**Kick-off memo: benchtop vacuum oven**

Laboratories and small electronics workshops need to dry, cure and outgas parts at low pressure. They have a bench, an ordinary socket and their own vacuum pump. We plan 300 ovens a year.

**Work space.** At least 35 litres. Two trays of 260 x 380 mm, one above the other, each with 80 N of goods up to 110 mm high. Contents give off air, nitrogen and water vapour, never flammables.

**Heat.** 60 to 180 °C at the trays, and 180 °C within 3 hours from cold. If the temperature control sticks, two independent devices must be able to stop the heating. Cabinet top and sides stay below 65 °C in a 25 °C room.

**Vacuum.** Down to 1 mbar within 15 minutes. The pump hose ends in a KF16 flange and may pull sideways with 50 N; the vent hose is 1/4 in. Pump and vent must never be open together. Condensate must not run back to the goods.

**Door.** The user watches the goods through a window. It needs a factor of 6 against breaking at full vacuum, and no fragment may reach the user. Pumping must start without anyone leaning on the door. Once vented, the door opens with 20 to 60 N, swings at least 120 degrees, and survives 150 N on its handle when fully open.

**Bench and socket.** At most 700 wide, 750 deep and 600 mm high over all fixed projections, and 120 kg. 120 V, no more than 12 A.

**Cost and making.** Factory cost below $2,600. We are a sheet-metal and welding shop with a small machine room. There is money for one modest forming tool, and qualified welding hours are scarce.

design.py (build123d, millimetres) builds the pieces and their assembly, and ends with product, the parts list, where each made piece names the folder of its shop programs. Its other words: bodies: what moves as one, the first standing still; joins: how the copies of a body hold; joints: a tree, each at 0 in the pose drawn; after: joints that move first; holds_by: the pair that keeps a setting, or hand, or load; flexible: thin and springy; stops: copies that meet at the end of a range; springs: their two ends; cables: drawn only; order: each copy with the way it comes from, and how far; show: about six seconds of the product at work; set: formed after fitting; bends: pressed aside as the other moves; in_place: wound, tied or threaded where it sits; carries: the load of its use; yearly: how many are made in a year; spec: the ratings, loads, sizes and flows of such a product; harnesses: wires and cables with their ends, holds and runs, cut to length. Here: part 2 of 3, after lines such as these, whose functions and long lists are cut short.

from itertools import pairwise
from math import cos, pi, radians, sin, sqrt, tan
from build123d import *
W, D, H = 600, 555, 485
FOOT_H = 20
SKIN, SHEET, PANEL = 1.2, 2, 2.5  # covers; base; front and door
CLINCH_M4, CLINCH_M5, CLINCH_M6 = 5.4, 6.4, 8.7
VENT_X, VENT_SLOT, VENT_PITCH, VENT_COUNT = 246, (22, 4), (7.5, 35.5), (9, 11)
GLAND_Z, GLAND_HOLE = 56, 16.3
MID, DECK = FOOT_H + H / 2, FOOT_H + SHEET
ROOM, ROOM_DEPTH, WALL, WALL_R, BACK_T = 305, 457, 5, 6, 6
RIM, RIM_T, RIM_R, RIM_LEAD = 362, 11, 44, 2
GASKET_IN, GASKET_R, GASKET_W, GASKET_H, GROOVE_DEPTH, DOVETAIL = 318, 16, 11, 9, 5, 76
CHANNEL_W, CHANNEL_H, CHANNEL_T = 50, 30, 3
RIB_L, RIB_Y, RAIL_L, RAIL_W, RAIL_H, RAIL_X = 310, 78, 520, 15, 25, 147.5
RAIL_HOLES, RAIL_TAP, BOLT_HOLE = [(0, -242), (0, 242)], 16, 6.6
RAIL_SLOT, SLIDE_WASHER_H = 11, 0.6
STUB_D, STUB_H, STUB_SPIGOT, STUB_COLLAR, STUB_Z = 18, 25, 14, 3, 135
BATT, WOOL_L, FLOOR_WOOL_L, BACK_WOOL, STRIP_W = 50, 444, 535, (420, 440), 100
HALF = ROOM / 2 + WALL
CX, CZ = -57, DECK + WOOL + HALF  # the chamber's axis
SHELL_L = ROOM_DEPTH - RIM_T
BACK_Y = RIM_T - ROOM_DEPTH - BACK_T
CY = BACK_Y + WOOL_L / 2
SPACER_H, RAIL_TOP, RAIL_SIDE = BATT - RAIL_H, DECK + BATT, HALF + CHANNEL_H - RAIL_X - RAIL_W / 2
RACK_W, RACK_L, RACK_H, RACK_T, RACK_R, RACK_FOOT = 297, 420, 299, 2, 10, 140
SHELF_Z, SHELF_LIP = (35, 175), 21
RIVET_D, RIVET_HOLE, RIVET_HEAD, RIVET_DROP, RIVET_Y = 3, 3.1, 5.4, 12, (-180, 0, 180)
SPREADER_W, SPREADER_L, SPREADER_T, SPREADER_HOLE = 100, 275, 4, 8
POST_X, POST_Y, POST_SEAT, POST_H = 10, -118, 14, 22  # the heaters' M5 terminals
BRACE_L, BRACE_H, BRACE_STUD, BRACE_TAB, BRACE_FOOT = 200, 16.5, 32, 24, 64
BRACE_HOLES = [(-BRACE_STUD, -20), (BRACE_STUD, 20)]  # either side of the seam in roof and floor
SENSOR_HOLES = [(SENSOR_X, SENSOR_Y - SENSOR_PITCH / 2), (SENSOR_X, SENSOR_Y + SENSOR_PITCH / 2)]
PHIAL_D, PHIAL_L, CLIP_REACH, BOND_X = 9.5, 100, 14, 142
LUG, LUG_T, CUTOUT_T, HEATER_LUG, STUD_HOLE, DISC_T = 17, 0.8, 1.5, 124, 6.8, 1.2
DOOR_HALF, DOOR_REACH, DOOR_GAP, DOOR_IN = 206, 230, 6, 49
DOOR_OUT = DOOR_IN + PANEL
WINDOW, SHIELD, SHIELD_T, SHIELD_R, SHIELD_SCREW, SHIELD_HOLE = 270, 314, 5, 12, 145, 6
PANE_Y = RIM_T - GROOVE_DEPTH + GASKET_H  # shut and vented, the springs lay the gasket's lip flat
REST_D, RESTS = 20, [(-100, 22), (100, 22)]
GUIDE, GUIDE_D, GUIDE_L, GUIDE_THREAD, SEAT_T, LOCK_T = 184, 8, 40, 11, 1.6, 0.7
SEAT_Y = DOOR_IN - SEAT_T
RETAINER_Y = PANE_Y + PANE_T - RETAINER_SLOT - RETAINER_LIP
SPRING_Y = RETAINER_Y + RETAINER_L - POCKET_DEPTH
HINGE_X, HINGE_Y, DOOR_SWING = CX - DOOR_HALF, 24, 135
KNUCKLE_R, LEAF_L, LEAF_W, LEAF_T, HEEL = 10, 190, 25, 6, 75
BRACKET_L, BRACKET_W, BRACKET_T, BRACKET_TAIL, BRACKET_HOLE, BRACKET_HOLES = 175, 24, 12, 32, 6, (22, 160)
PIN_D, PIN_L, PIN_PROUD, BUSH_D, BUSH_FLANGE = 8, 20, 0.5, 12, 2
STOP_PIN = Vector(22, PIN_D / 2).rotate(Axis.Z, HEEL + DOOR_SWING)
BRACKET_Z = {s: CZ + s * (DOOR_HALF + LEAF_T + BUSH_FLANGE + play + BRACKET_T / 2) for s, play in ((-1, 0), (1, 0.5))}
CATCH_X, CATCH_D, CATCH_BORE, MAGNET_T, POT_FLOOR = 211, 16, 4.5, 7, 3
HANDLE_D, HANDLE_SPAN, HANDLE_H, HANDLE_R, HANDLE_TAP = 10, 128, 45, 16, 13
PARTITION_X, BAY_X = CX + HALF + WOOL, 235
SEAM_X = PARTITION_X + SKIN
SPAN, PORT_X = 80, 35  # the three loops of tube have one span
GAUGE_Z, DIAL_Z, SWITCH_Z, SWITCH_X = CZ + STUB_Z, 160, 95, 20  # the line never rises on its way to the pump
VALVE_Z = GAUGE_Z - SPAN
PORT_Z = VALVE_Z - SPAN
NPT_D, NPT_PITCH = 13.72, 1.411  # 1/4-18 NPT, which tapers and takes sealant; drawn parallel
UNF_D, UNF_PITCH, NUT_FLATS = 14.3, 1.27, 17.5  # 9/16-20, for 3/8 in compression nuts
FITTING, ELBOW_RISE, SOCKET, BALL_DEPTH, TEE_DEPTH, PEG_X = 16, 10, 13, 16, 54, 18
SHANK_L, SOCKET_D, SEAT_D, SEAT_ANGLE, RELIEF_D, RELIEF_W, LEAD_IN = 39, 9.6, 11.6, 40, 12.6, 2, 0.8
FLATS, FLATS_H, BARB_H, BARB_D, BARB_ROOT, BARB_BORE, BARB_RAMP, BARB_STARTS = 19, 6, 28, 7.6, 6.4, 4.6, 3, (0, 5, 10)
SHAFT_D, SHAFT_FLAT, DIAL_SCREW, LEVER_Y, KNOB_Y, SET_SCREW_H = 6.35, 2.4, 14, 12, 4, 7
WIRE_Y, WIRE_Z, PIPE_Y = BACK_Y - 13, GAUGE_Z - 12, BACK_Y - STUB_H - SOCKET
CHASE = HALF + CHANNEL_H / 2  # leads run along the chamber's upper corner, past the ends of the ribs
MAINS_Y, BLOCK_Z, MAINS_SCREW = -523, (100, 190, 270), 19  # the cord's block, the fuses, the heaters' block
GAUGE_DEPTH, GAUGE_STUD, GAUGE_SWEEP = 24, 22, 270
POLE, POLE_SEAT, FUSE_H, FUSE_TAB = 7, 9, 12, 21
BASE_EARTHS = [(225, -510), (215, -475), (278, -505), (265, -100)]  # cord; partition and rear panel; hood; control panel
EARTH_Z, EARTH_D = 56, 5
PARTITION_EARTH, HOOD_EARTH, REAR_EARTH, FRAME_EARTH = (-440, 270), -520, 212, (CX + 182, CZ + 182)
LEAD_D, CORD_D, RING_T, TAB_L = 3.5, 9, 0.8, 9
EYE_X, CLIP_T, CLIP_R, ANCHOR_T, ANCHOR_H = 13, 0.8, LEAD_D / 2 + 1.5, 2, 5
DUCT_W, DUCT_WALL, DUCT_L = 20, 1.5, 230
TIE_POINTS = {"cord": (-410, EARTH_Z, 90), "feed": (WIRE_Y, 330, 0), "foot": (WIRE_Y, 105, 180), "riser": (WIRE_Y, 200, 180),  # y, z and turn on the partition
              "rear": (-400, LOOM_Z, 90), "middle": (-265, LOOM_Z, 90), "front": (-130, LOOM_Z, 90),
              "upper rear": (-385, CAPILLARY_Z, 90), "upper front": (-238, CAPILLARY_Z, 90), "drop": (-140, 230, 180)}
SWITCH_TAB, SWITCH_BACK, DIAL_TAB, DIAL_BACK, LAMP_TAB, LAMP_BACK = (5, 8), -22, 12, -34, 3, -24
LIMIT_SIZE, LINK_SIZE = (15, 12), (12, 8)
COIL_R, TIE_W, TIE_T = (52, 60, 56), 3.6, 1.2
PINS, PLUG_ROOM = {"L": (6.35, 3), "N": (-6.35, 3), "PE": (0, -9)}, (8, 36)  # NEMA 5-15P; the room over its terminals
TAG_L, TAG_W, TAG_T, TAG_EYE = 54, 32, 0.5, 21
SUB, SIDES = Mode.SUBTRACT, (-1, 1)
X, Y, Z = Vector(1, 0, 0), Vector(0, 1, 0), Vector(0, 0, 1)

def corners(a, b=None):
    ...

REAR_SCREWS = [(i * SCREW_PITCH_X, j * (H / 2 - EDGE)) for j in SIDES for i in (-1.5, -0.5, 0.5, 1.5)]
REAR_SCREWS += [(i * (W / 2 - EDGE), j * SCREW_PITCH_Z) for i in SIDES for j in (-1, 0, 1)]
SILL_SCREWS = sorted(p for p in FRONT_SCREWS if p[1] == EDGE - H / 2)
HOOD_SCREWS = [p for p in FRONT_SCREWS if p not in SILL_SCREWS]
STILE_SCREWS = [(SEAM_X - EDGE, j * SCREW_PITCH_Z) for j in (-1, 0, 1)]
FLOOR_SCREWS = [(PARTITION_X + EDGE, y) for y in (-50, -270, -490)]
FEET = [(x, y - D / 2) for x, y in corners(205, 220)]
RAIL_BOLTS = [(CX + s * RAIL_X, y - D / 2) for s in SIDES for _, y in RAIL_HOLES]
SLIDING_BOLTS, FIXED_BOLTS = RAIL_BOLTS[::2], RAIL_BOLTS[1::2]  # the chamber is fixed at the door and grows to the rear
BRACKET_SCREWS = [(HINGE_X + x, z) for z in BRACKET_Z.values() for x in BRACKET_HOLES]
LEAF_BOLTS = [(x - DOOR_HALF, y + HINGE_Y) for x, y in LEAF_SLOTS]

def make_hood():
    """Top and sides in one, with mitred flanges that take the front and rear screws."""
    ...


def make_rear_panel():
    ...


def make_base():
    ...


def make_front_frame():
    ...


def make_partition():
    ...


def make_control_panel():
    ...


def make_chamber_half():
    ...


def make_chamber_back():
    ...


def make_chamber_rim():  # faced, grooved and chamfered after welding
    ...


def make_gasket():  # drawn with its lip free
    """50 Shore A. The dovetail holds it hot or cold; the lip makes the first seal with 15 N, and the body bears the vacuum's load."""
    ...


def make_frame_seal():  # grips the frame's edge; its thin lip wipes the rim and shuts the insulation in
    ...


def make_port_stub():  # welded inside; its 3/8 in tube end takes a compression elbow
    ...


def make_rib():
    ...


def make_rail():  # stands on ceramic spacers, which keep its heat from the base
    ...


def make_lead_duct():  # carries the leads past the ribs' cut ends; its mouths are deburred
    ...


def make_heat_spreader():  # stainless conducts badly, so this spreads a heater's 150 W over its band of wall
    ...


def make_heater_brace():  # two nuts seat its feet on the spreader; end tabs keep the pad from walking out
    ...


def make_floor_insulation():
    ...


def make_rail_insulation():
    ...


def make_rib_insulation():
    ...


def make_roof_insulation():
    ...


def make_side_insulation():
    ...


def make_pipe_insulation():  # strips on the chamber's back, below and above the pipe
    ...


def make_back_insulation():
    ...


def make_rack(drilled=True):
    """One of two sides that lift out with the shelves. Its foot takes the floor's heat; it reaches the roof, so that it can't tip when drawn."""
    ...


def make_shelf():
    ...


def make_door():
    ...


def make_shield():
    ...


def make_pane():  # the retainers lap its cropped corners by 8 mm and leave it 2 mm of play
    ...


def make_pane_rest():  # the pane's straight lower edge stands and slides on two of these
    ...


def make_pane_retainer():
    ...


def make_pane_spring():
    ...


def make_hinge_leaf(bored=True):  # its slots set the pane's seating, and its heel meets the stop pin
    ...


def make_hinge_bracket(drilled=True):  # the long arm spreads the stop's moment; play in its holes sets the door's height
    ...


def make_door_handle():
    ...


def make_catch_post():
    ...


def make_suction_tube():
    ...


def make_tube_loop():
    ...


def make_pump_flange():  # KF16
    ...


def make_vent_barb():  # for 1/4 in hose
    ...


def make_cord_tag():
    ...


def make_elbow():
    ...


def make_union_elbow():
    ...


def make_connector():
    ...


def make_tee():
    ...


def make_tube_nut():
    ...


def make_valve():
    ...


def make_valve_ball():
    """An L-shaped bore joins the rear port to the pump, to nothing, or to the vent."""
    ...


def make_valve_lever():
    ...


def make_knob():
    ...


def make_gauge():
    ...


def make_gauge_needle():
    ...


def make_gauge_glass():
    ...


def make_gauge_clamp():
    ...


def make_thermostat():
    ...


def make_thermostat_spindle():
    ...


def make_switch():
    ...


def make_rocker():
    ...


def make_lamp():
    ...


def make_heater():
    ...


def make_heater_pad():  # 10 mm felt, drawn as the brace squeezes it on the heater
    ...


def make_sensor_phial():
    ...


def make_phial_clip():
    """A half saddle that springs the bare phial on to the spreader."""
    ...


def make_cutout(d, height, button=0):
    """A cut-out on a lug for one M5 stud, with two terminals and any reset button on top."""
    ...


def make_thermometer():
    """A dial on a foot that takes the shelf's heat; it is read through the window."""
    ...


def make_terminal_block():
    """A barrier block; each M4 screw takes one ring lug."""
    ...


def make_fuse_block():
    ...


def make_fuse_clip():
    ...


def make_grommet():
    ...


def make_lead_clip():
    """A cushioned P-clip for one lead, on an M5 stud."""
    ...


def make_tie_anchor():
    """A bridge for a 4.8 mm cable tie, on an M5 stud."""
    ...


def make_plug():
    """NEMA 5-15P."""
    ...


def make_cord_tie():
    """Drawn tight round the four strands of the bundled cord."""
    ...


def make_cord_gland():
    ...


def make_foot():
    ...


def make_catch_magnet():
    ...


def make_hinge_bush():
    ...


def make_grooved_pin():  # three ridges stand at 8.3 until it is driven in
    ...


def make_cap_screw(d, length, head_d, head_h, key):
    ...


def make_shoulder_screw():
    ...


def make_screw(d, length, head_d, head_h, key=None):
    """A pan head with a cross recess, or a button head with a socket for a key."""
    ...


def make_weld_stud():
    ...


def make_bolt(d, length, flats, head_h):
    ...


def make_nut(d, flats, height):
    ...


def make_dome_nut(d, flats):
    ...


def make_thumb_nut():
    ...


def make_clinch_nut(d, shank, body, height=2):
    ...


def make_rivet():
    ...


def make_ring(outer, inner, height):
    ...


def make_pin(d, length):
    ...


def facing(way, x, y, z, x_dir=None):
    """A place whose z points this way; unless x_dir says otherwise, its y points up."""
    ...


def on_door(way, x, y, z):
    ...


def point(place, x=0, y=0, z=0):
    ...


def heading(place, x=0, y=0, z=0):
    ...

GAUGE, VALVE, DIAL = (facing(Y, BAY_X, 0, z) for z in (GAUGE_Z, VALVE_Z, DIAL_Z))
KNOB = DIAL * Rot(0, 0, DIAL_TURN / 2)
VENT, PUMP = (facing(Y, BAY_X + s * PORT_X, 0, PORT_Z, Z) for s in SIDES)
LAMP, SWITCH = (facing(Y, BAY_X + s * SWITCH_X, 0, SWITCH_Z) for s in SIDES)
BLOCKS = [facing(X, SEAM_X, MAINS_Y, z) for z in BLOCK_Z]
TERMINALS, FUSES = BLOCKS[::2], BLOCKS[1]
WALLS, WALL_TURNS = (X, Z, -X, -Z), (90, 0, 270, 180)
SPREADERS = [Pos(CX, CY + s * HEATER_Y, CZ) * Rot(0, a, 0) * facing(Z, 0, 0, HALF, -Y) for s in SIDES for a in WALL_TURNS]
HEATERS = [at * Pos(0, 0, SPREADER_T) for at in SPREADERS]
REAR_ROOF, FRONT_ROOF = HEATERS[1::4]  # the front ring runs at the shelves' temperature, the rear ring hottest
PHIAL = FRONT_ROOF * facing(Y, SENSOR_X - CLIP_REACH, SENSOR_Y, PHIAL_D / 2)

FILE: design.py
CLIPS, (LIMIT, LINK) = ([at * Pos(hole) for hole in SENSOR_HOLES] for at in (FRONT_ROOF, REAR_ROOF))
BOND = facing(-Y, CX + BOND_X, BACK_Y, GAUGE_Z)
GROMMET, PIPE_GROMMET = facing(X, PARTITION_X, WIRE_Y, WIRE_Z), facing(X, PARTITION_X, PIPE_Y, GAUGE_Z)
PIPE_STRIPS = [RAIL_TOP + i * STRIP_W for i in range(3)] + [GAUGE_Z + STUB_D / 2]
BRACE_STUDS = [at * Pos(hole) for at in SPREADERS for hole in BRACE_HOLES]
SPREADER_LUGS = [at * Pos(0, HEATER_LUG) for at in HEATERS] + [*CLIPS, LIMIT, LINK]
LUG_STUDS = [at * Pos(0, 0, -SPREADER_T) for at in SPREADER_LUGS] + [BOND]
BRACE_SEATS = [at * Pos(0, 0, SPREADER_T + SKIN) for at in BRACE_STUDS]
LUG_SEATS = [at * Pos(0, 0, CUTOUT_T if at in (LIMIT, LINK) else LUG_T) for at in SPREADER_LUGS + [BOND]]
PARTITION_STUD = facing(X, PARTITION_X, *PARTITION_EARTH)
EARTH_STUDS = [*[Pos(x, y, FOOT_H) for x, y in BASE_EARTHS], PARTITION_STUD, facing(-Y, BAY_X, 0, EARTH_Z),
               facing(-X, W / 2, HOOD_EARTH, EARTH_Z), facing(Y, REAR_EARTH, -D, EARTH_Z), Plane.XZ * Pos(FRAME_EARTH)]
EARTH_SEATS = [at * Pos(0, 0, t) for at, t in zip(EARTH_STUDS, (*[SHEET] * 4, SKIN, PANEL, SKIN, SKIN, PANEL))]
EARTH_RINGS = (1, 2, 1, 1, 2, 1, 1, 1, 1)  # ring lugs between each stud's two washers
RIBS = [Pos(CX, CY + s * RIB_Y, CZ) * Rot(0, a, 0) * Pos(0, 0, -HALF - CHANNEL_H) for a in (0, 90, 180, 270) for s in SIDES]
RACK = Pos(CX, -SHELL_L / 2, CZ - ROOM / 2)
RACK_SIDES = [RACK * Rot(0, 0, a) for a in (0, 180)]
RIVETS = [facing(X, RACK_W / 2, y, z - RIVET_DROP) for y in RIVET_Y for z in SHELF_Z]
BRACKET_SEATS = [facing(Y, x, BRACKET_W, z) for x, z in BRACKET_SCREWS]
LEAF_SEATS = [on_door(s * Z, x, y, s * (DOOR_HALF + LEAF_T)) for s in SIDES for x, y in LEAF_BOLTS]
HANDLE_SEATS = [on_door(-Y, CATCH_X, DOOR_IN, s * HANDLE_SPAN / 2) for s in SIDES]
PIVOTS = [facing(-s * Z, HINGE_X, HINGE_Y, z + s * (BRACKET_T / 2 + PIN_PROUD)) for s, z in BRACKET_Z.items()]
ON_WASHER, ON_DISC, ON_NUT = Pos(0, 0, 1), Pos(0, 0, DISC_T), Pos(0, 0, 4.7)
EARTH_TOPS = [at * ON_WASHER * Pos(0, 0, n * RING_T) for at, n in zip(EARTH_SEATS, EARTH_RINGS)]
BOND_TOP = LUG_SEATS[-1] * ON_DISC * Pos(0, 0, 2 * RING_T)
POST_SEATS = [at * Pos(s * POST_X, POST_Y, POST_SEAT + RING_T * (1 if at == FRONT_ROOF else 2)) for at in HEATERS for s in SIDES]
LEAD_CLIPS = {(i, s): seat * ON_DISC * ON_NUT * Rot(0, 0, 90 - 90 * s) for i, at in enumerate(HEATERS, 1) if at != FRONT_ROOF
              for s, seat in zip(SIDES, BRACE_SEATS[2 * i - 2:])}  # by heater and side
LEAD_CLIPS["corner"] = LUG_SEATS[1] * ON_DISC * ON_NUT * Rot(0, 0, 135)
ANCHORS = [facing(X, SEAM_X, y, z) * Rot(0, 0, a) * Pos(-EYE_X, 0) for y, z, a in TIE_POINTS.values()]
DUCT = Pos(CX + CHASE, CY, CZ + (RIB_L + DUCT_W) / 2)
GLAND = facing(-Y, VENT_X, -D, GLAND_Z)
PLUG = Pos(190, -677, 18.6) * Rot(0, 0, -30) * Rot(-30, 0, 0) * Rot(0, 0, -50)
TAG = Pos(220, -601, 69) * Rot(0, 0, -48) * Rot(35, 0, 0)
COIL = Pos(230, -636, 78) * Rot(14, 20, 135)
CORD_TIE = COIL * Rot(0, -45, 0)

if __name__ == "__main__":
    chamber_half, rib, rail, shelf, side_slab = make_chamber_half(), make_rib(), make_rail(), make_shelf(), make_side_insulation()
    heater, brace, elbow, tube_loop, tube_nut = make_heater(), make_heater_brace(), make_elbow(), make_tube_loop(), make_tube_nut()
    leaf, bracket, bush, pin = make_hinge_leaf(), make_hinge_bracket(), make_hinge_bush(), make_grooved_pin()
    spreader, retainer, spring, tapping = make_heat_spreader(), make_pane_retainer(), make_pane_spring(), make_screw(3.5, 9.5, 6.6, 2.9)
    nut_m5, nut_m6, nut_m16 = make_nut(5, 8, 4.7), make_nut(6, 10, 5.2), make_nut(16, 24, 8)
    clinch_m4, clinch_m5, washer = make_clinch_nut(4, CLINCH_M4, 7.9), make_clinch_nut(5, CLINCH_M5, 8.7), make_ring(10.2, 5.1, 1)
    stud, disc, washer_m6 = make_weld_stud(), make_ring(16.2, 5.1, DISC_T), make_ring(12.2, 6.1, DISC_T)
    lead_clip, anchor = make_lead_clip(), make_tie_anchor()
    assembly = Compound(children=[
        Pos(0, 0, FOOT_H) * make_base(),  # Base-1
        Pos(0, 0, MID) * make_hood(),  # Hood-1
        facing(-Y, 0, SKIN - D, MID) * make_rear_panel(),  # Rear panel-1
        Pos(0, 0, MID) * make_front_frame(),  # Front frame-1
        Pos(PARTITION_X, 0, DECK) * make_partition(),  # Partition-1
        Pos(BAY_X, 0, 0) * make_control_panel(),  # Control panel-1
        *[facing(-Y, x, -D, MID + z) * tapping for x, z in REAR_SCREWS],  # Rear screw
        *[facing(Y, x, 0, MID + z) * tapping for x, z in STILE_SCREWS + SILL_SCREWS + HOOD_SCREWS],  # Front screw
        *[facing(-Z, x, y, FOOT_H) * tapping for x, y in FLOOR_SCREWS],  # Floor screw
        *[Pos(x, y, FOOT_H) * make_foot() for x, y in FEET],  # Foot
        *[Pos(x, y, DECK) * nut_m6 for x, y in FEET],  # Foot nut

        *[Pos(CX, -SHELL_L / 2, CZ) * Rot(0, a, 0) * chamber_half for a in (0, 180)],  # Chamber half
        facing(-Y, CX, BACK_Y + BACK_T, CZ) * make_chamber_back(),  # Chamber back-1
        facing(Y, CX, 0, CZ) * make_chamber_rim(),  # Chamber rim-1
        facing(-Y, CX, BACK_Y, CZ + STUB_Z) * make_port_stub(),  # Port stub-1
        *[at * rib for at in RIBS],  # Rib
        *[Pos(CX + s * RAIL_X, -D / 2, DECK + SPACER_H) * rail for s in SIDES],  # Rail
        DUCT * make_lead_duct(),  # Lead duct-1
        *[Pos(x, y, DECK) * make_ring(RAIL_W, BOLT_HOLE, SPACER_H) for x, y in RAIL_BOLTS],  # Rail spacer
        *[facing(-Z, x, y, FOOT_H) * washer_m6 for x, y in FIXED_BOLTS],  # Rail washer
        *[facing(-Z, x, y, FOOT_H) * make_ring(12, 6.2, SLIDE_WASHER_H) for x, y in SLIDING_BOLTS],  # Slide washer
        *[facing(-Z, *at, FOOT_H - (DISC_T if at in FIXED_BOLTS else SLIDE_WASHER_H)) * make_bolt(6, 40, 10, 4) for at in RAIL_BOLTS],  # Rail bolt
        facing(Y, CX, 0, CZ) * make_frame_seal(),  # Frame seal-1
        facing(Y, CX, RIM_T - GROOVE_DEPTH, CZ) * make_gasket(),  # Gasket-1
        *[at * make_rack() for at in RACK_SIDES],  # Rack
        *[RACK * Pos(0, 0, z) * shelf for z in SHELF_Z],  # Shelf
        *[side * at * make_rivet() for side in RACK_SIDES for at in RIVETS],  # Rivet
        RACK * Pos(80, RIVET_Y[-1], SHELF_Z[1]) * make_thermometer(),  # Thermometer-1

        *[at * spreader for at in SPREADERS],  # Heat spreader
        *[at * heater for at in HEATERS],  # Heater
        *[at * make_heater_pad() for at in HEATERS],  # Heater pad
        *[at * brace for at in HEATERS],  # Heater brace
        PHIAL * make_sensor_phial(),  # Sensor phial-1
        *[at * make_phial_clip() for at in CLIPS],  # Phial clip
        LIMIT * make_cutout(15, 12, button=4),  # Limit thermostat-1
        LINK * make_cutout(12, 8),  # Thermal fuse-1
        *[at * stud for at in BRACE_STUDS],  # Brace stud
        *[at * disc for at in BRACE_SEATS],  # Brace washer
        *[at * ON_DISC * nut_m5 for at in BRACE_SEATS],  # Brace nut
        *[at * stud for at in LUG_STUDS],  # Lug stud
        *[at * disc for at in LUG_SEATS],  # Lug washer
        *[at * ON_DISC * nut_m5 for at in LUG_SEATS[:-1]],  # Lug nut
        BOND_TOP * ON_WASHER * nut_m5,  # Lug nut-13
        *[at * washer for at in POST_SEATS],  # Post washer
        *[at * ON_WASHER * nut_m5 for at in POST_SEATS],  # Post nut
        *[at * lead_clip for at in LEAD_CLIPS.values()],  # Lead clip
        *[at * Pos(0, 0, CLIP_T) * make_dome_nut(5, 8) for at in LEAD_CLIPS.values()],  # Clip nut
        Pos(CX, -D / 2, DECK) * make_floor_insulation(),  # Floor insulation-1
        *[Pos(CX + s * (HALF + CHANNEL_H - RAIL_SIDE / 2), -D / 2, DECK) * make_rail_insulation() for s in SIDES],  # Rail insulation
        *[Pos(CX, CY, CZ - abs(way.X) * CHANNEL_H) * Rot(0, a, 0) * Pos(0, 0, HALF) * make_rib_insulation() for way, a in zip(WALLS, WALL_TURNS)],  # Rib insulation
        Pos(CX, CY, CZ + HALF + CHANNEL_H) * make_roof_insulation(),  # Roof insulation-1
        *[facing(s * X, CX + s * (HALF + CHANNEL_H), CY, CZ - BATT / 2) * side_slab for s in SIDES],  # Side insulation
        *[facing(-Y, (PARTITION_X - W / 2) / 2, BACK_Y, z + STRIP_W / 2) * make_pipe_insulation() for z in PIPE_STRIPS],  # Pipe insulation
        facing(-Y, CX, BACK_Y - BATT, RAIL_TOP + BACK_WOOL[0] / 2) * make_back_insulation(),  # Back insulation-1

        Pos(CX, 0, CZ) * make_door(),  # Door-1
        on_door(Y, 0, PANE_Y, 0) * make_pane(),  # Pane-1
        *[on_door(Z, x, y, PANEL - DOOR_HALF) * make_pane_rest() for x, y in RESTS],  # Pane rest
        *[on_door(Z, x, y, -DOOR_HALF) * make_pin(EARTH_D, 12) for x, y in RESTS],  # Rest stud
        *[on_door(Y, x, RETAINER_Y, z) * retainer for x, z in corners(GUIDE)],  # Pane retainer
        *[on_door(Y, x, SPRING_Y, z) * spring for x, z in corners(GUIDE)],  # Pane spring
        *[on_door(Y, x, SEAT_Y, z) * make_ring(18, 6.4, SEAT_T) for x, z in corners(GUIDE)],  # Seat washer
        *[on_door(-Y, x, SEAT_Y - GUIDE_L, z) * make_shoulder_screw() for x, z in corners(GUIDE)],  # Shoulder screw
        *[on_door(Y, x, DOOR_OUT, z) * make_ring(11, 6.4, LOCK_T) for x, z in corners(GUIDE)],  # Dome washer
        *[on_door(Y, x, DOOR_OUT + LOCK_T, z) * make_dome_nut(6, 10) for x, z in corners(GUIDE)],  # Dome nut
        on_door(Y, 0, DOOR_OUT, 0) * make_shield(),  # Shield-1
        *[on_door(Y, x, DOOR_OUT + SHIELD_T, z) * make_ring(12, 4.3, 1) for x, z in corners(SHIELD_SCREW)],  # Shield washer
        *[on_door(Y, x, DOOR_OUT + SHIELD_T, z) * ON_WASHER * make_screw(4, 12, 8, 3.1) for x, z in corners(SHIELD_SCREW)],  # Shield screw
        *[on_door(-Y, x, DOOR_IN, z) * clinch_m4 for x, z in corners(SHIELD_SCREW)],  # Shield nut
        on_door(Y, CATCH_X, DOOR_OUT, 0) * make_door_handle(),  # Door handle-1
        *[at * washer for at in HANDLE_SEATS],  # Handle washer
        *[at * ON_WASHER * make_screw(5, 10, 9.5, 2.75, key=3) for at in HANDLE_SEATS],  # Handle screw
        *[Pos(HINGE_X, HINGE_Y, z) * bracket for z in BRACKET_Z.values()],  # Hinge bracket
        *[at * pin for at in PIVOTS],  # Hinge pin
        *[Pos(STOP_PIN) * at * pin for at in PIVOTS],  # Stop pin
        *[at * washer for at in BRACKET_SEATS],  # Bracket washer
        *[at * ON_WASHER * make_screw(5, 30, 9.5, 2.75, key=3) for at in BRACKET_SEATS],  # Bracket screw
        *[at * facing(-Z, 0, 0, -BRACKET_W - PANEL) * clinch_m5 for at in BRACKET_SEATS],  # Bracket nut
        *[Pos(HINGE_X, HINGE_Y, CZ + z) * leaf for z in (-DOOR_HALF - LEAF_T, DOOR_HALF)],  # Hinge leaf
        *[facing(s * Z, HINGE_X, HINGE_Y, CZ + s * (DOOR_HALF + LEAF_T)) * bush for s in SIDES],  # Hinge bush
        *[at * washer_m6 for at in LEAF_SEATS],  # Leaf washer
        *[at * ON_DISC * make_bolt(6, 16, 10, 4) for at in LEAF_SEATS],  # Leaf bolt
        *[at * facing(-Z, 0, 0, -LEAF_T - PANEL) * make_clinch_nut(6, CLINCH_M6, 11, 4) for at in LEAF_SEATS],  # Leaf nut
        on_door(Y, CATCH_X, 0, 0) * make_catch_post(),  # Catch post-1
        on_door(Y, CATCH_X, DOOR_IN - MAGNET_T, 0) * make_catch_magnet(),  # Catch magnet-1
        on_door(Y, CATCH_X, DOOR_IN - MAGNET_T + POT_FLOOR, 0) * make_cap_screw(4, 50, 7, 2.8, 2.5),  # Catch screw-1
        on_door(-Y, CATCH_X, -PANEL, 0) * clinch_m4,  # Catch nut-1

        GAUGE * make_gauge(),  # Gauge-1
        GAUGE * make_gauge_needle(),  # Gauge needle-1
        GAUGE * make_gauge_glass(),  # Gauge glass-1
        GAUGE * make_gauge_clamp(),  # Gauge clamp-1
        *[GAUGE * facing(-Z, 0, s * GAUGE_STUD, -GAUGE_DEPTH - SHEET) * make_thumb_nut() for s in SIDES],  # Thumb nut
        GAUGE * Pos(0, 0, -TEE_DEPTH) * make_tee(),  # Tee-1
        VALVE * make_valve(),  # Valve-1
        VALVE * make_valve_ball(),  # Valve ball-1
        VALVE * nut_m16,  # Valve nut-1
        VALVE * Pos(0, 0, LEVER_Y) * make_valve_lever(),  # Valve lever-1
        *[facing(s * X, BAY_X + s * (PORT_X - ELBOW_RISE), -BALL_DEPTH, VALVE_Z, -Y) * elbow for s in SIDES],  # Elbow
        facing(-Y, BAY_X, ELBOW_RISE - TEE_DEPTH, VALVE_Z) * make_connector(),  # Connector-1
        facing(-Y, CX, PIPE_Y, CZ + STUB_Z) * make_union_elbow(),  # Union elbow-1
        Pos(CX + SOCKET, PIPE_Y, CZ + STUB_Z) * make_suction_tube(),  # Suction tube-1
        *[facing(-Y, BAY_X + s * PORT_X, -BALL_DEPTH - SOCKET, PORT_Z, Z) * tube_loop for s in SIDES],  # Tube loop
        facing(-Y, BAY_X, -TEE_DEPTH - SOCKET, VALVE_Z, Z) * tube_loop,  # Tube loop-3
        PUMP * make_pump_flange(),  # Pump flange-1
        VENT * make_vent_barb(),  # Vent barb-1
        *[at * facing(-Z, 0, 0, -PANEL) * make_nut(UNF_D, FLATS, 8) for at in (VENT, PUMP)],  # Bulkhead nut
        *[at * facing(-Z, 0, 0, -SHANK_L) * tube_nut for at in (VENT, PUMP)],  # Tube nut

        DIAL * make_thermostat(),  # Thermostat-1
        KNOB * make_thermostat_spindle(),  # Thermostat spindle-1
        KNOB * Pos(0, 0, KNOB_Y) * make_knob(),  # Knob-1
        *[DIAL * Pos(s * DIAL_SCREW, 0) * make_screw(4, 8, 8, 3.1) for s in SIDES],  # Dial screw
        *[at * facing(X, SHAFT_FLAT + 8, 0, z + SET_SCREW_H) * make_pin(4, -8) for at, z in ((VALVE, LEVER_Y), (KNOB, KNOB_Y))],  # Set screw
        SWITCH * make_switch(),  # Switch-1
        SWITCH * Rot(10, 0, 0) * make_rocker(),  # Rocker-1
        LAMP * make_lamp(),  # Lamp-1
        *[at * make_terminal_block() for at in TERMINALS],  # Terminal block
        FUSES * make_fuse_block(),  # Fuse block-1
        *[FUSES * Rot(0, 0, a) * Pos(s * POLE, 13, FUSE_H) * make_fuse_clip() for a in (0, 180) for s in SIDES],  # Fuse clip
        *[FUSES * facing(Y, s * POLE, -16, FUSE_H) * make_pin(6.3, 32) for s in SIDES],  # Fuse
        *[at * Pos(s * MAINS_SCREW, 0, 4) * tapping for at in BLOCKS for s in SIDES],  # Block screw
        *[at * make_grommet() for at in (GROMMET, PIPE_GROMMET)],  # Grommet
        *[at * make_pin(EARTH_D, 12) for at in EARTH_STUDS],  # Earth stud
        *[at * washer for at in EARTH_SEATS],  # Earth washer
        *[at * washer for at in [*EARTH_TOPS, BOND_TOP]],  # Earth top washer
        *[at * ON_WASHER * nut_m5 for at in EARTH_TOPS],  # Earth nut
        *[at * Pos(0, 0, -SKIN) * make_pin(EARTH_D, 12) for at in ANCHORS],  # Anchor stud
        *[at * anchor for at in ANCHORS],  # Tie anchor
        *[at * Pos(0, 0, ANCHOR_T) * make_nut(5, 8, 6.2) for at in ANCHORS],  # Anchor nut
        GLAND * make_cord_gland(),  # Cord gland-1
        GLAND * facing(-Z, 0, 0, -SKIN) * nut_m16,  # Gland nut-1
        PLUG * make_plug(),  # Plug-1
        TAG * make_cord_tag(),  # Cord tag-1
        CORD_TIE * make_cord_tie(),  # Cord tie-1
    ])


def copies(name, last, first=1):
    return [f"{name}-{i}" for i in range(first, last + 1)]


def close_earths(studs, way, travel):
    """Washer and nut go on over the ring lugs."""
    return [put([f"{name}-{i}" for i in studs], way, travel) for name in ("Earth top washer", "Earth nut")]


def on_wall(way, name, places):
    return [f"{name}-{i}" for i, at in enumerate(places, 1) if at.z_axis.direction == way]


def put(names, way, travel):
    return {"put": [names] if isinstance(names, str) else names, "from": way, "travel": travel}


def made(material, finish, *names):
    return {name: {"folder": name.lower().replace(" ", "_"), "material": material, "finish": finish} for name in names}


def standard(size, *names, finish="stainless steel"):
    return {name: {"bought": size, "finish": finish} for name in names}


def unit(name, material, finish, grams, *threads):
    return {"bought": name, "material": material, "finish": finish, "grams": grams, "threads": list(threads)}


def thread(male, d, pitch, start, end):
    return {"male": male, "d": d, "pitch": pitch, "from": start, "to": end}


# Wiring
# Circuit: cord, block, fuses, switch, thermostat, block, thermal fuse, limit, eight heaters in parallel; the lamp follows the thermostat
# Earth: the cord's core has a stud to itself; the chamber and each sheet of the cabinet have a lead; the door has only its metal hinges
# On the chamber: nickel-clad UL 5107 wire for 450 C, bare nickel lugs, glass sleeve and lacing, stainless ties, and no plastics
# In the bay: UL 1015 wire for 105 C, insulated lugs and receptacles, nylon ties; every wire bears the fuses' 12.5 A
HOT, COOL, LAMP_WIRE = "AWG14 mica-glass 600 V", "AWG14 600 V", "AWG16 silicone 600 V"
AMPS, HEATER_AMPS, LAMP_AMPS = 10, 1.25, 0.003
COLOURS = {"L": "black", "N": "white", "PE": "green-yellow"}
HEATER_NETS = {1: "L heaters", -1: "N switched"}
ON_BENCH, IN_BAY = "Lug washer-13", "Earth washer-5"  # the chamber is wired before it is mounted, the bay before the hood goes on


def end(on, by, place, at, out, **more):
    return {"on": on, "by": by, "at": point(place, *at), "out": heading(place, *out), **more}


def ring(on, size, place, at, out, **more):
    return end(on, f"ring {size}", place, at, out, row=heading(place, z=1), **more)


def post(heater, side, out, layer=0):
    return ring(f"Heater-{heater}", "M5 bare nickel", HEATERS[heater - 1], (side * POST_X, POST_Y, POST_SEAT + layer * RING_T), out)


def earth(stud, out, layer=0, size="M5", **more):
    return ring(f"Earth stud-{stud}", size, EARTH_SEATS[stud - 1] * ON_WASHER, (0, 0, layer * RING_T), out, **more)


def bond(out, layer=0):
    return ring("Lug stud-13", "M5 bare nickel", LUG_SEATS[-1] * ON_DISC, (0, 0, layer * RING_T), out)


def block_lug(block, side, row, size="M4", **more):
    return ring(f"Terminal block-{block}", size, TERMINALS[block - 1], (side * POLE, row * POLE, POLE_SEAT), row * Y, **more)


def fuse_tab(side, row):
    return end("Fuse block-1", "spade 6.3", FUSES, (side * POLE, row * FUSE_TAB, FUSE_H), Z)


def panel_tab(on, place, x, y, back, size="6.3"):
    return end(on, f"spade {size}", place, (x, y, back - TAB_L), -Z)


def switch_tab(side, row, size="6.3"):
    return panel_tab("Switch-1", SWITCH, -side * SWITCH_TAB[0], row * SWITCH_TAB[1], SWITCH_BACK, size)


def flag(on, place, size, side, out):
    return end(on, "flag 6.3 bare nickel", place, (side * size[0] / 3, LUG, size[1] + TAB_L - 2), out)


def clip(key):
    place = LEAD_CLIPS[key]
    return {"by": f"Lead clip-{list(LEAD_CLIPS).index(key) + 1}", "at": point(place, EYE_X, 0, CLIP_R), "along": heading(place, y=1)}


def ties(d, *names, **more):
    """Cable ties on these anchors, round a bundle d across."""
    return {name: {"tie": f"Tie anchor-{i}", "at": point(at, EYE_X, 0, ANCHOR_H + d / 2), "along": heading(at, y=1), **more}
            for i, (name, at) in enumerate(zip(TIE_POINTS, ANCHORS), 1) if name in names}


def dressed(*via):
    return {"via": via, "dressed": True}


def wire(net, a, b, kind, amps=0, pin=1):
    return [net, f"{a}.{pin}", f"{b}.1", f"{kind} {COLOURS[net.split()[0]]}", amps]


def jumper(name, after, net, kind, amps, a, b, *via, **holds):
    """One wire with a terminal at each end; where it is led by points, it is bent to them by hand."""
    run = ["a", *via, "b"]
    return {"name": name, "after": after, "ends": {"a": a, "b": b}, "holds": holds, "runs": [dressed(*run) if via[1:] else run],
            "wires": [wire(net, "a", "b", kind, amps)]}

def beside(heater, side, way):
    """Where a lead passes an end of a heater's brace, 10 mm off the spreader."""
    return point(HEATERS[heater - 1], side * (BRACE_STUD + EYE_X), way * BRACE_L / 2, 10.5)


def heater_link(a, b, side, fed):
    """From a post of heater a, along its side and round the chamber's corner to heater b; it feeds so many heaters."""
    net, corner = HEATER_NETS[side], point(HEATERS[b - 1], side * POST_X, -CHASE, POST_SEAT + 1)
    return jumper(f"Heater link {a}-{b} {net[0]}", ON_BENCH, net, HOT, fed * HEATER_AMPS, post(a, side, (side, 0.5), 1), post(b, side, -Y),
                  128 + 20 * side, beside(a, side, -1), "clip", 224 - 20 * side, beside(a, side, 1), corner, clip=clip((a, side)))


# One chain of like links runs round the rear ring, through the duct and round the front ring, with two lugs on a post at most
HEATER_LINKS = [heater_link(a, b, side, fed) for a, b, fed in ((3, 2, 7), (4, 3, 6), (1, 4, 5), (5, 8, 3), (8, 7, 2), (7, 6, 1)) for side in SIDES]
DUCT_LEADS = {
    "name": "Duct leads", "after": ON_BENCH,
    "ends": {"rear L": post(1, 1, -Y), "rear N": post(1, -1, -Y), "front L": post(5, 1, -Y), "front N": post(5, -1, -Y),
             "chamber": bond(X, 1), "frame": earth(9, (-1, 0.1), size="M5 bare nickel", after="Earth washer-9")},
    "holds": {name: {"at": point(DUCT, y=s * (DUCT_L / 2 + 12)), "along": Y} for name, s in zip(("rear", "front"), SIDES)},
    "runs": [{"via": ["rear", DUCT_L + 24, "front"], "cover": "white sleeve", "in": "Lead duct-1"},
             ["rear", 68, "rear L"], ["rear", 50, "rear N"], ["front", 50, "front L"], ["front", 68, "front N"],
             ["rear", 122, (110, -395, 418), (110, -425, 400), (110, -447, 395), "chamber"], ["front", 128, (98, -45, 438), (94, -18, 442), "frame"]],
    "wires": [*[wire(net, f"rear {net[0]}", f"front {net[0]}", HOT, 4 * HEATER_AMPS) for net in HEATER_NETS.values()], wire("PE", "chamber", "frame", HOT)]}
CUTOUT_LINKS = [
    jumper("Cut-out link", ON_BENCH, "L cut-out", HOT, AMPS, flag("Thermal fuse-1", LINK, LINK_SIZE, -1, -Y),
           flag("Limit thermostat-1", LIMIT, LIMIT_SIZE, -1, Y), 55, point(LINK, -10, -13, 19)),
    jumper("Limit lead", ON_BENCH, "L heaters", HOT, AMPS, flag("Limit thermostat-1", LIMIT, LIMIT_SIZE, 1, -Y), post(2, 1, (1, 0.5), 1),
           51, "clip", 148, beside(2, 1, -1), clip=clip((2, 1)))]
HEATER_FEED = {  # its tail lies on the chamber until the partition stands, and follows the phial through the grommet
    "name": "Heater feed", "after": ON_BENCH,
    "ends": {"fuse": flag("Thermal fuse-1", LINK, LINK_SIZE, 1, Y), "heater": post(2, -1, (-1, 0.5), 1), "chamber": bond(X - Y),
             **{net: block_lug(2, s, 1, "M4 bare nickel", after=IN_BAY) for net, s in zip("NL", SIDES)},
             "PE": earth(5, Y, size="M5 bare nickel", after=IN_BAY)},
    "holds": {**ties(7.3, "feed", after=IN_BAY), "fork": {"at": point(GROMMET, -1, -2, -35), "along": X}, "corner": clip("corner"), "clip": clip((2, -1))},
    "runs": [["L", 80, "feed"], ["N", 100, "feed"], ["PE", 62, "feed"], dressed("feed", 96, point(GROMMET, -1, -2, 16), "fork"),
             dressed("fork", 130, (118, -464, 384), (118, -437, 390), (118, -437, 436), "fuse"), ["fork", 58, "chamber"],
             dressed("fork", 166, (118, -466, 378), (118, -424, 380), (117, -424, 431), "corner", 168, beside(2, -1, 1), "clip", 108, beside(2, -1, -1), "heater")],
    "wires": [wire("L heat", "L", "fuse", HOT, AMPS), wire("N switched", "N", "heater", HOT, AMPS), wire("PE", "PE", "chamber", HOT)]}
CAPILLARY = {  # it comes on the thermostat, in a glass sleeve, and is tied clear of all terminals
    "name": "Capillary", "after": "Lug nut-10",
    "ends": {"phial": end("Sensor phial-1", "lead", PHIAL, (0, 0, PHIAL_L / 2), Z), "dial": end("Thermostat-1", "lead", DIAL, (0, 12, DIAL_BACK), -Z)},
    "holds": {**ties(2.2, "upper rear", "upper front", "drop"),
              **{name: {"tie": "Lead duct-1", "at": point(DUCT, 4, s * (DUCT_L / 2 - 6), DUCT_W / 2 + 1.2), "along": Y}
                 for name, s in zip(("duct rear", "duct middle", "duct front"), (-1, 0, 1))}},
    "runs": [{"via": ["phial", 62, "duct front", 109, "duct middle", 109, "duct rear", 290, (125, -425, 437), (126, -444, 415), (128, -459, 390), point(GROMMET, 3, 4, -25),
                      point(GROMMET, 3, 4, 5), (198, -440, 372), "upper rear", 148, "upper front", 150, "drop", 148, point(DIAL, 8, 14, -90), "dial"],
              "cover": "white sleeve"}],
    "cables": [{"kind": "copper capillary tube", "d": 1.5, "from": "phial", "to": "dial"}]}
LOOM = {  # the two receptacles that also feed the lamp have barrels for two wires
    "name": "Bay loom", "after": IN_BAY,
    "ends": {"fuse L": fuse_tab(1, 1), "fuse N": fuse_tab(-1, 1), "block L": block_lug(2, 1, -1), "block N": block_lug(2, -1, -1),
             "switch L": switch_tab(1, -1), "switch N": switch_tab(-1, -1), "switched N": switch_tab(-1, 1, "6.3 twin-wire"),
             "thermostat": panel_tab("Thermostat-1", DIAL, DIAL_TAB, 0, DIAL_BACK, "6.3 twin-wire"),
             **{f"lamp {net}": panel_tab("Lamp-1", LAMP, s * LAMP_TAB, 0, LAMP_BACK) for net, s in zip("NL", SIDES)},
             "base": earth(2, Y), "partition": earth(5, -Y, 1)},
    "holds": {**ties(LEAD_D, "foot"), **ties(9.4, "riser"), **ties(8.4, "rear", "middle", "front")},
    "runs": [["fuse L", 90, "riser"], ["fuse N", 105, "riser"], ["block L", 80, "riser"], ["block N", 95, "riser"], ["partition", 68, "riser"],
             ["base", 95, "foot", 96, "riser"], {"via": ["riser", 110, "rear", 136, "middle", 136, "front"], "cover": "ties"},
             ["front", 145, "switch L"], ["front", 135, "switch N"], ["front", 125, "switched N"], ["front", 100, "thermostat"],
             ["thermostat", 105, "lamp L"], ["switched N", 70, "lamp N"]],
    "wires": [wire("L fused", "fuse L", "switch L", COOL, AMPS), wire("N fused", "fuse N", "switch N", COOL, AMPS),
              wire("L heat", "thermostat", "block L", COOL, AMPS), wire("N switched", "switched N", "block N", COOL, AMPS),
              wire("L heat", "thermostat", "lamp L", LAMP_WIRE, LAMP_AMPS), wire("N switched", "switched N", "lamp N", LAMP_WIRE, LAMP_AMPS),
              wire("PE", "base", "partition", COOL)]}
BAY_LINKS = [
    *[jumper(f"Fuse link {net}", IN_BAY, net, COOL, AMPS, block_lug(1, s, 1), fuse_tab(s, -1), 80) for net, s in zip("NL", SIDES)],
    jumper("Thermostat link", IN_BAY, "L switched", COOL, AMPS, switch_tab(1, 1), panel_tab("Thermostat-1", DIAL, -DIAL_TAB, 0, DIAL_BACK), 95),
    jumper("Hood earth", IN_BAY, "PE", COOL, 0, earth(3, Y), earth(7, Y - X, after="Earth washer-7"), 130),
    jumper("Panel earth", IN_BAY, "PE", COOL, 0, earth(4, Y), earth(6, X - Y, after="Earth washer-6"), 105)]

# The cord: three tied turns outside. Inside, it and the rear panel's earth lie in a loop, so that the panel draws back to show the fuses
# It is wired and tied in the open bay, with most slack in its earth core; the panel's gland slides over its bare end, and the plug comes last
STRANDS = [point(CORD_TIE, CORD_D * (i - 1.5)) for i in range(4)]
TURNS = [step for i, r in enumerate(COIL_R) for step in (
    5 * round(2 * pi * r / 5), *[point(COIL, r * (cos(radians(a)) - 1), r * sin(radians(a))) + STRANDS[i] - STRANDS[1] for a in range(45, 360, 45)], f"strand {i + 1}")]
PLUG_PINS = {net: point(PLUG, *at, PLUG_ROOM[0]) for net, at in PINS.items()}
CORD = {
    "name": "Mains cord", "after": IN_BAY,
    "ends": {"plug": end("Plug-1", "screw", PLUG, (0, 0, PLUG_ROOM[0]), Z, pins=PLUG_PINS, after="Plug-1", fitted_in_place=True),
             "strip": {"by": "strip", "at": point(ANCHORS[0], EYE_X, 25, ANCHOR_H + 6), "along": Y},
             "L": block_lug(1, 1, -1), "N": block_lug(1, -1, -1), "PE": earth(1, -Y), "base": earth(2, 2 * X + Y, 1), "rear": earth(8, Y, after="@rear")},
    "holds": {**ties(12, "cord"), "fork": {"at": point(GLAND, 0, -2, -60), "along": Y},
              "gland": {"by": "Cord gland-1", "at": point(GLAND, z=8), "along": Y, "after": "@rear"},
              **{f"strand {i}": {"by": "Cord tie-1", "at": at, "along": heading(COIL, y=1), "after": "Cord tie-1"} for i, at in enumerate(STRANDS)},
              "grip": {"by": "Plug-1", "at": point(PLUG, z=PLUG_ROOM[1] + 3), "along": heading(PLUG, z=1), "after": "Plug-1"}},
    "runs": [["fork", 68, "gland", 83, "strand 0", *TURNS, 58, "grip", 29, "plug"],
             {"via": ["fork", 400, (280, -350, 35), (238, -290, 32), (197, -350, 45), "cord"], "cover": "ties"},
             ["cord", 25, "strip"], ["strip", 96, "L"], ["strip", 112, "N"], ["strip", 150, "PE"], ["cord", 88, "base"], ["fork", 95, "rear"]],
    "cables": [{"kind": "3x2.08 SJOOW rubber cable", "d": CORD_D, "from": "plug", "to": "strip",
                "cores": [[net, net, net, colour, AMPS * (net != "PE")] for net, colour in COLOURS.items()]}],
    "wires": [*[wire(net, "strip", net, "AWG14 flex", AMPS * (net != "PE"), pin=net) for net in COLOURS], wire("PE", "base", "rear", COOL)]}
HARNESSES = [*HEATER_LINKS, DUCT_LEADS, *CUTOUT_LINKS, HEATER_FEED, CAPILLARY, LOOM, *BAY_LINKS, CORD]
TAG_STRING = [point(TAG, TAG_EYE + x, 0, z) for x, z in ((14, -10), (1, -4), (0, 0), (1, 4), (12, 12), (19, 3), (14, -10))]

STAINLESS, PAINT = "stainless steel 304", "#30323a paint"
VALVE_UNIT = "three-way ball valve, panel mount, 1/4 NPT, 7.1 mm bore, PTFE seats"
GAUGE_UNIT = "vacuum gauge 63 mm, 0 to 30 inHg, 1/4 NPT back"
THERMOSTAT_UNIT = "capillary thermostat 30 to 220 C, 250 V 16 A"
SWITCH_UNIT = "lit two-pole rocker switch 22 x 30, 250 V 16 A"
FUSE_UNIT = "two-pole fuse holder with clips, 6.3 x 32, 250 V 20 A"
VALVE_END = PORT_X - ELBOW_RISE
HEATER_STACK = [(name, HEATERS) for name in ("Heat spreader", "Heater", "Lug washer", "Lug nut", "Heater pad", "Heater brace")]
HEATER_STACK += [(name, BRACE_STUDS) for name in ("Brace washer", "Brace nut")]
LEAD_STACK = [("Post washer", POST_SEATS), ("Post nut", POST_SEATS), ("Lead clip", LEAD_CLIPS.values()), ("Clip nut", LEAD_CLIPS.values())]
BATTS_ON = {**dict.fromkeys(["Floor insulation-1", *copies("Rail insulation", 2)], ["Base-1"]),
            "Rib insulation-1": ["Rail insulation-2"], "Rib insulation-2": copies("Chamber half", 2), "Rib insulation-3": ["Rail insulation-1"],
            "Rib insulation-4": ["Floor insulation-1"], "Pipe insulation-1": copies("Rail", 2), "Pipe insulation-2": ["Pipe insulation-1"],
            "Pipe insulation-3": ["Pipe insulation-2"], "Roof insulation-1": copies("Rib", 6, 5), "Back insulation-1": copies("Rail", 2)}

product = {
    "name": "Benchtop vacuum oven",
    "yearly": 300,
    "pieces": {
        **made("steel DC01", PAINT, "Base", "Hood", "Rear panel", "Front frame", "Door"),
        **made("galvanised steel DX51D", "zinc steel", "Partition"),
        **made(STAINLESS, "stainless steel", "Chamber half", "Chamber back", "Chamber rim", "Port stub", "Rib", "Rail", "Hinge bracket", "Hinge leaf",
               "Heater brace", "Door handle", "Pane spring", "Suction tube", "Tube loop", "Pump flange", "Vent barb"),
        **made("aluminium 5052-H32", "aluminium", "Control panel", "Rack", "Shelf"),
        **made("aluminium 6061-T6", "aluminium", "Catch post", "Heat spreader"),
        **made("ceramic fibre board", "#e6d9a8 felt", "Floor insulation", "Rail insulation", "Rib insulation", "Roof insulation", "Side insulation",
               "Pipe insulation", "Back insulation"),
        **made("silicone", "#b5442e rubber", "Gasket"),
        **made("PTFE", "white plastic", "Pane retainer", "Pane rest"),
        **made("PC", "clear", "Shield"),
        **made("PP", "#f0604c plastic", "Cord tag"),
        **made(STAINLESS, "stainless steel", "Lead duct"),
        **standard("TAPPING 3.5x9.5", "Rear screw", "Front screw", "Floor screw", "Block screw", finish="zinc steel"),
        **standard("ISO7045 M4x8", "Dial screw"),
        **standard("ISO7045 M4x12", "Shield screw"),
        **standard("ISO7380 M5x10", "Handle screw"),
        **standard("ISO7380 M5x30", "Bracket screw"),
        **standard("ISO4017 M6x16", "Leaf bolt"),
        **standard("ISO4017 M6x40", "Rail bolt"),
        **standard("ISO4026 M4x8", "Set screw"),
        **standard("ISO4032 M5", "Brace nut", "Lug nut", "Earth nut", "Post nut"),
        **standard("DIN1587 M5", "Clip nut"),  # it covers the stud's end beside the lead
        **standard("ISO7040 M5", "Anchor nut"),
        **standard("ISO4032 M6", "Foot nut"),
        **standard("ISO4035 M16x1.5", "Valve nut", "Gland nut"),
        **standard("DIN1587 M6", "Dome nut"),
        **standard("DIN466 M4", "Thumb nut"),
        **standard("CLINCH M4", "Shield nut", "Catch nut"),
        **standard("CLINCH M5", "Bracket nut"),
        **standard("CLINCH M6", "Leaf nut"),
        **standard("STUD M5x12", "Rest stud"),
        **standard("STUD M5x12", "Anchor stud", finish="zinc steel"),
        **standard("STUD M5x12", "Earth stud", finish=PAINT),  # zinc plated; only the flush heads in painted sheets take paint
        **standard("GLAND M16", "Cord gland", finish="black plastic"),
        "Rivet": {**unit("countersunk solid rivet ISO 1051 3 x 8, aluminium", "aluminium", "aluminium", 0.2), "set": True},
        "Rail spacer": unit("steatite spacer 15 x 6.6 x 25", "ceramic steatite", "white ceramic", 10),
        "Frame seal": unit("silicone edge profile with wiper lip for 2.5 mm sheet, 1.4 m", "silicone", "black rubber", 50),
        "Foot": unit("rubber foot 32 x 20 with M6 stud", "rubber", "black rubber", 22, thread(True, 6, 1, 0 * Z, 10 * Z)),
        **dict.fromkeys(("Brace stud", "Lug stud"), unit("weld stud M5x16, stainless", STAINLESS, "stainless steel", 2.5, thread(True, 5, 0.8, Z, 16 * Z))),
        **dict.fromkeys(("Hinge pin", "Stop pin"), unit("half-length grooved pin ISO 8745 8 x 20", STAINLESS, "stainless steel", 8)),
        **dict.fromkeys(("Brace washer", "Lug washer"), unit("wide conical spring washer NF E 25-511 L M5", STAINLESS, "stainless steel", 1.8)),
        **dict.fromkeys(("Earth washer", "Earth top washer", "Post washer", "Handle washer", "Bracket washer"),
                        unit("ribbed lock washer NF E 25-511 M5", STAINLESS, "stainless steel", 0.5)),
        **dict.fromkeys(("Leaf washer", "Rail washer"), unit("ribbed lock washer NF E 25-511 M6", STAINLESS, "stainless steel", 0.8)),
        # The rear rail bolts take thread lock for 200 C and go a quarter turn past contact, so that they slide in their slots
        "Slide washer": unit("disc spring washer DIN 2093 12 x 6.2 x 0.5, 0.85 high when free", "stainless spring steel 301", "stainless steel", 0.4),
        "Dome washer": unit("serrated lock washer DIN 6798 M6", STAINLESS, "stainless steel", 0.4),
        "Shield washer": unit("large washer ISO 7093 M4", STAINLESS, "stainless steel", 0.8),
        "Seat washer": unit("large washer ISO 7093 M6", STAINLESS, "stainless steel", 2.8),
        "Catch screw": unit("low-head cap screw DIN 7984 M4x50 with locking patch", STAINLESS, "stainless steel", 5, thread(True, 4, 0.7, -36 * Z, -50 * Z)),
        "Phial clip": {**unit("stainless half saddle clip 9.5 x 16", STAINLESS, "stainless steel", 3), "flexible": True},
        "Shoulder screw": unit("shoulder screw ISO 7379 8 x 40, M6", STAINLESS, "stainless steel", 23, thread(True, 6, 1, -GUIDE_L * Z, -(GUIDE_L + GUIDE_THREAD) * Z)),
        "Hinge bush": unit("flanged bronze bush 8 x 12 x 8", "sintered bronze", "bronze", 4.5),
        "Catch magnet": unit("SmCo pot magnet 25 x 7, counterbored, 80 N", "magnet SmCo", "nickel", 24),
        "Pane": unit("toughened glass 380 x 380 x 15, corners cropped 25 x 45 degrees, edges ground to +-1", "glass", "clear", 5370),
        "Valve": unit(VALVE_UNIT, "stainless steel 316", "stainless steel", 260, thread(True, 16, 1.5, -PANEL * Z, 10 * Z),
                      thread(False, NPT_D, NPT_PITCH, (ELBOW_RISE - TEE_DEPTH) * Z, (ELBOW_RISE - TEE_DEPTH + 13) * Z),
                      *[thread(False, NPT_D, NPT_PITCH, (s * VALVE_END, 0, -BALL_DEPTH), (s * 13, 0, -BALL_DEPTH)) for s in SIDES]),
        "Valve ball": unit(VALVE_UNIT, "stainless steel 316", "stainless steel", 22),
        "Valve lever": unit("pointer lever for 1/4 in stem", "PA6-GF30", "black plastic", 16, thread(False, 4, 0.7, (11, 0, SET_SCREW_H), (SHAFT_FLAT, 0, SET_SCREW_H))),
        "Knob": unit("skirted knob for 1/4 in spindle", "bakelite", "black plastic", 15, thread(False, 4, 0.7, (11, 0, SET_SCREW_H), (SHAFT_FLAT, 0, SET_SCREW_H))),
        "Gauge": unit(GAUGE_UNIT, STAINLESS, "stainless steel", 130, thread(True, NPT_D, NPT_PITCH, -28 * Z, -42 * Z),
                      *[thread(True, 4, 0.7, (0, s * GAUGE_STUD, -GAUGE_DEPTH), (0, s * GAUGE_STUD, -37)) for s in SIDES]),
        "Gauge needle": unit(GAUGE_UNIT, "aluminium", "black paint", 0.2),
        "Gauge glass": unit(GAUGE_UNIT, "PC", "clear", 6),
        "Gauge clamp": unit("U-clamp for a 63 mm panel instrument", "steel", "zinc steel", 28),
        "Tee": unit("compression female run tee, 3/8 in tube x 1/4 NPT", "stainless steel 316", "stainless steel", 110, thread(False, NPT_D, NPT_PITCH, 22 * Z, 9 * Z)),
        "Elbow": unit("compression male elbow, 3/8 in tube x 1/4 NPT", "stainless steel 316", "stainless steel", 65, thread(True, NPT_D, NPT_PITCH, 3 * Z, -10 * Z)),
        "Union elbow": unit("compression union elbow, 3/8 in tube", "stainless steel 316", "stainless steel", 75),
        "Connector": unit("compression male connector, 3/8 in tube x 1/4 NPT", "stainless steel 316", "stainless steel", 48, thread(True, NPT_D, NPT_PITCH, 3 * Z, -10 * Z)),
        "Tube nut": unit("compression nut with ferrule, 3/8 in tube", "stainless steel 316", "stainless steel", 18, thread(False, UNF_D, UNF_PITCH, -7 * Z, Z)),
        "Bulkhead nut": unit("bulkhead lock nut 9/16-20", "stainless steel 316", "stainless steel", 10, thread(False, UNF_D, UNF_PITCH, 0 * Z, 8 * Z)),
        "Heater": unit("sheathed strip heater 267 x 38, 120 V 150 W", STAINLESS, "blackened steel", 380,
                       *[thread(True, 5, 0.8, (s * POST_X, POST_Y, POST_SEAT), (s * POST_X, POST_Y, POST_H)) for s in SIDES]),
        "Heater pad": unit("ceramic fibre felt strip, 10 thick, for 1000 C", "ceramic fibre felt", "white felt", 12),
        "Thermostat": unit(THERMOSTAT_UNIT, "steel", "zinc steel", 80, *[thread(False, 4, 0.7, (s * DIAL_SCREW, 0, -PANEL), (s * DIAL_SCREW, 0, -12)) for s in SIDES]),
        "Thermostat spindle": unit(THERMOSTAT_UNIT, "brass", "brass", 8),
        "Sensor phial": unit("liquid-filled phial 9.5 x 100 on its capillary", "copper", "copper", 30),  # comes as part of the thermostat
        "Limit thermostat": unit("bimetal limit thermostat with manual reset, cut-out at 275 C, 250 V 16 A", "ceramic steatite", "white ceramic", 10),
        "Thermal fuse": unit("thermal fuse 300 C, 250 V 15 A, in a ceramic holder", "ceramic steatite", "white ceramic", 6),
        "Thermometer": unit("standing dial thermometer, 0 to 250 C", STAINLESS, "stainless steel", 60),
        "Switch": unit(SWITCH_UNIT, "PA6 V0", "black plastic", 14),
        "Rocker": unit(SWITCH_UNIT, "PC V0", "green plastic", 3),
        "Lamp": unit("amber neon lamp 120 V 0.3 W, snap-in 12 mm", "PC V0", "#ffa010 plastic", 5),
        "Terminal block": unit("two-pole terminal block 300 V 20 A", "bakelite", "black plastic", 25),
        "Fuse block": unit(FUSE_UNIT, "bakelite", "black plastic", 16),
        "Fuse clip": {**unit(FUSE_UNIT, "phosphor bronze", "tin", 0.7), "flexible": True},
        "Fuse": unit("time-lag fuse 6.3 x 32, 250 V 12.5 A", "ceramic steatite", "white ceramic", 3),  # rated to IEC 60127, for steady load
        "Grommet": unit("silicone grommet 14 x 20", "silicone", "black rubber", 2),
        "Lead clip": unit("stainless P-clip 3.5 x 10 with glass-fibre cushion, for 450 C", STAINLESS, "stainless steel", 2),
        "Tie anchor": unit("cable tie anchor for an M5 stud, heat-stabilised", "PA6 V0", "white plastic", 0.6),
        "Plug": unit("mains plug NEMA 5-15P, 125 V 15 A, with screw terminals and grip for three-core 14 AWG cord", "PVC", "#d9b520 plastic", 70),
        "Cord tie": unit("cable tie 3.6 x 140", "PA6", "white plastic", 0.5),
    },
    "bodies": {
        "cabinet": ["Base-1"],
        "door": ["Door-1", "Shield-1", "Door handle-1", *copies("Handle screw", 2), *copies("Handle washer", 2), *copies("Hinge leaf", 2), *copies("Hinge bush", 2),
                 *copies("Pane rest", 2), *copies("Rest stud", 2),
                 *[copy for name in ("Shield screw", "Shield washer", "Shield nut", "Shoulder screw", "Seat washer", "Dome washer", "Dome nut",
                                     "Pane spring", "Leaf bolt", "Leaf washer", "Leaf nut") for copy in copies(name, 4)]],
        "pane": ["Pane-1", *copies("Pane retainer", 4)],
        "valve": ["Valve ball-1", "Valve lever-1", "Set screw-1"],
        "dial": ["Thermostat spindle-1", "Knob-1", "Set screw-2"],
        "rocker": ["Rocker-1"],
        "needle": ["Gauge needle-1"],
    },
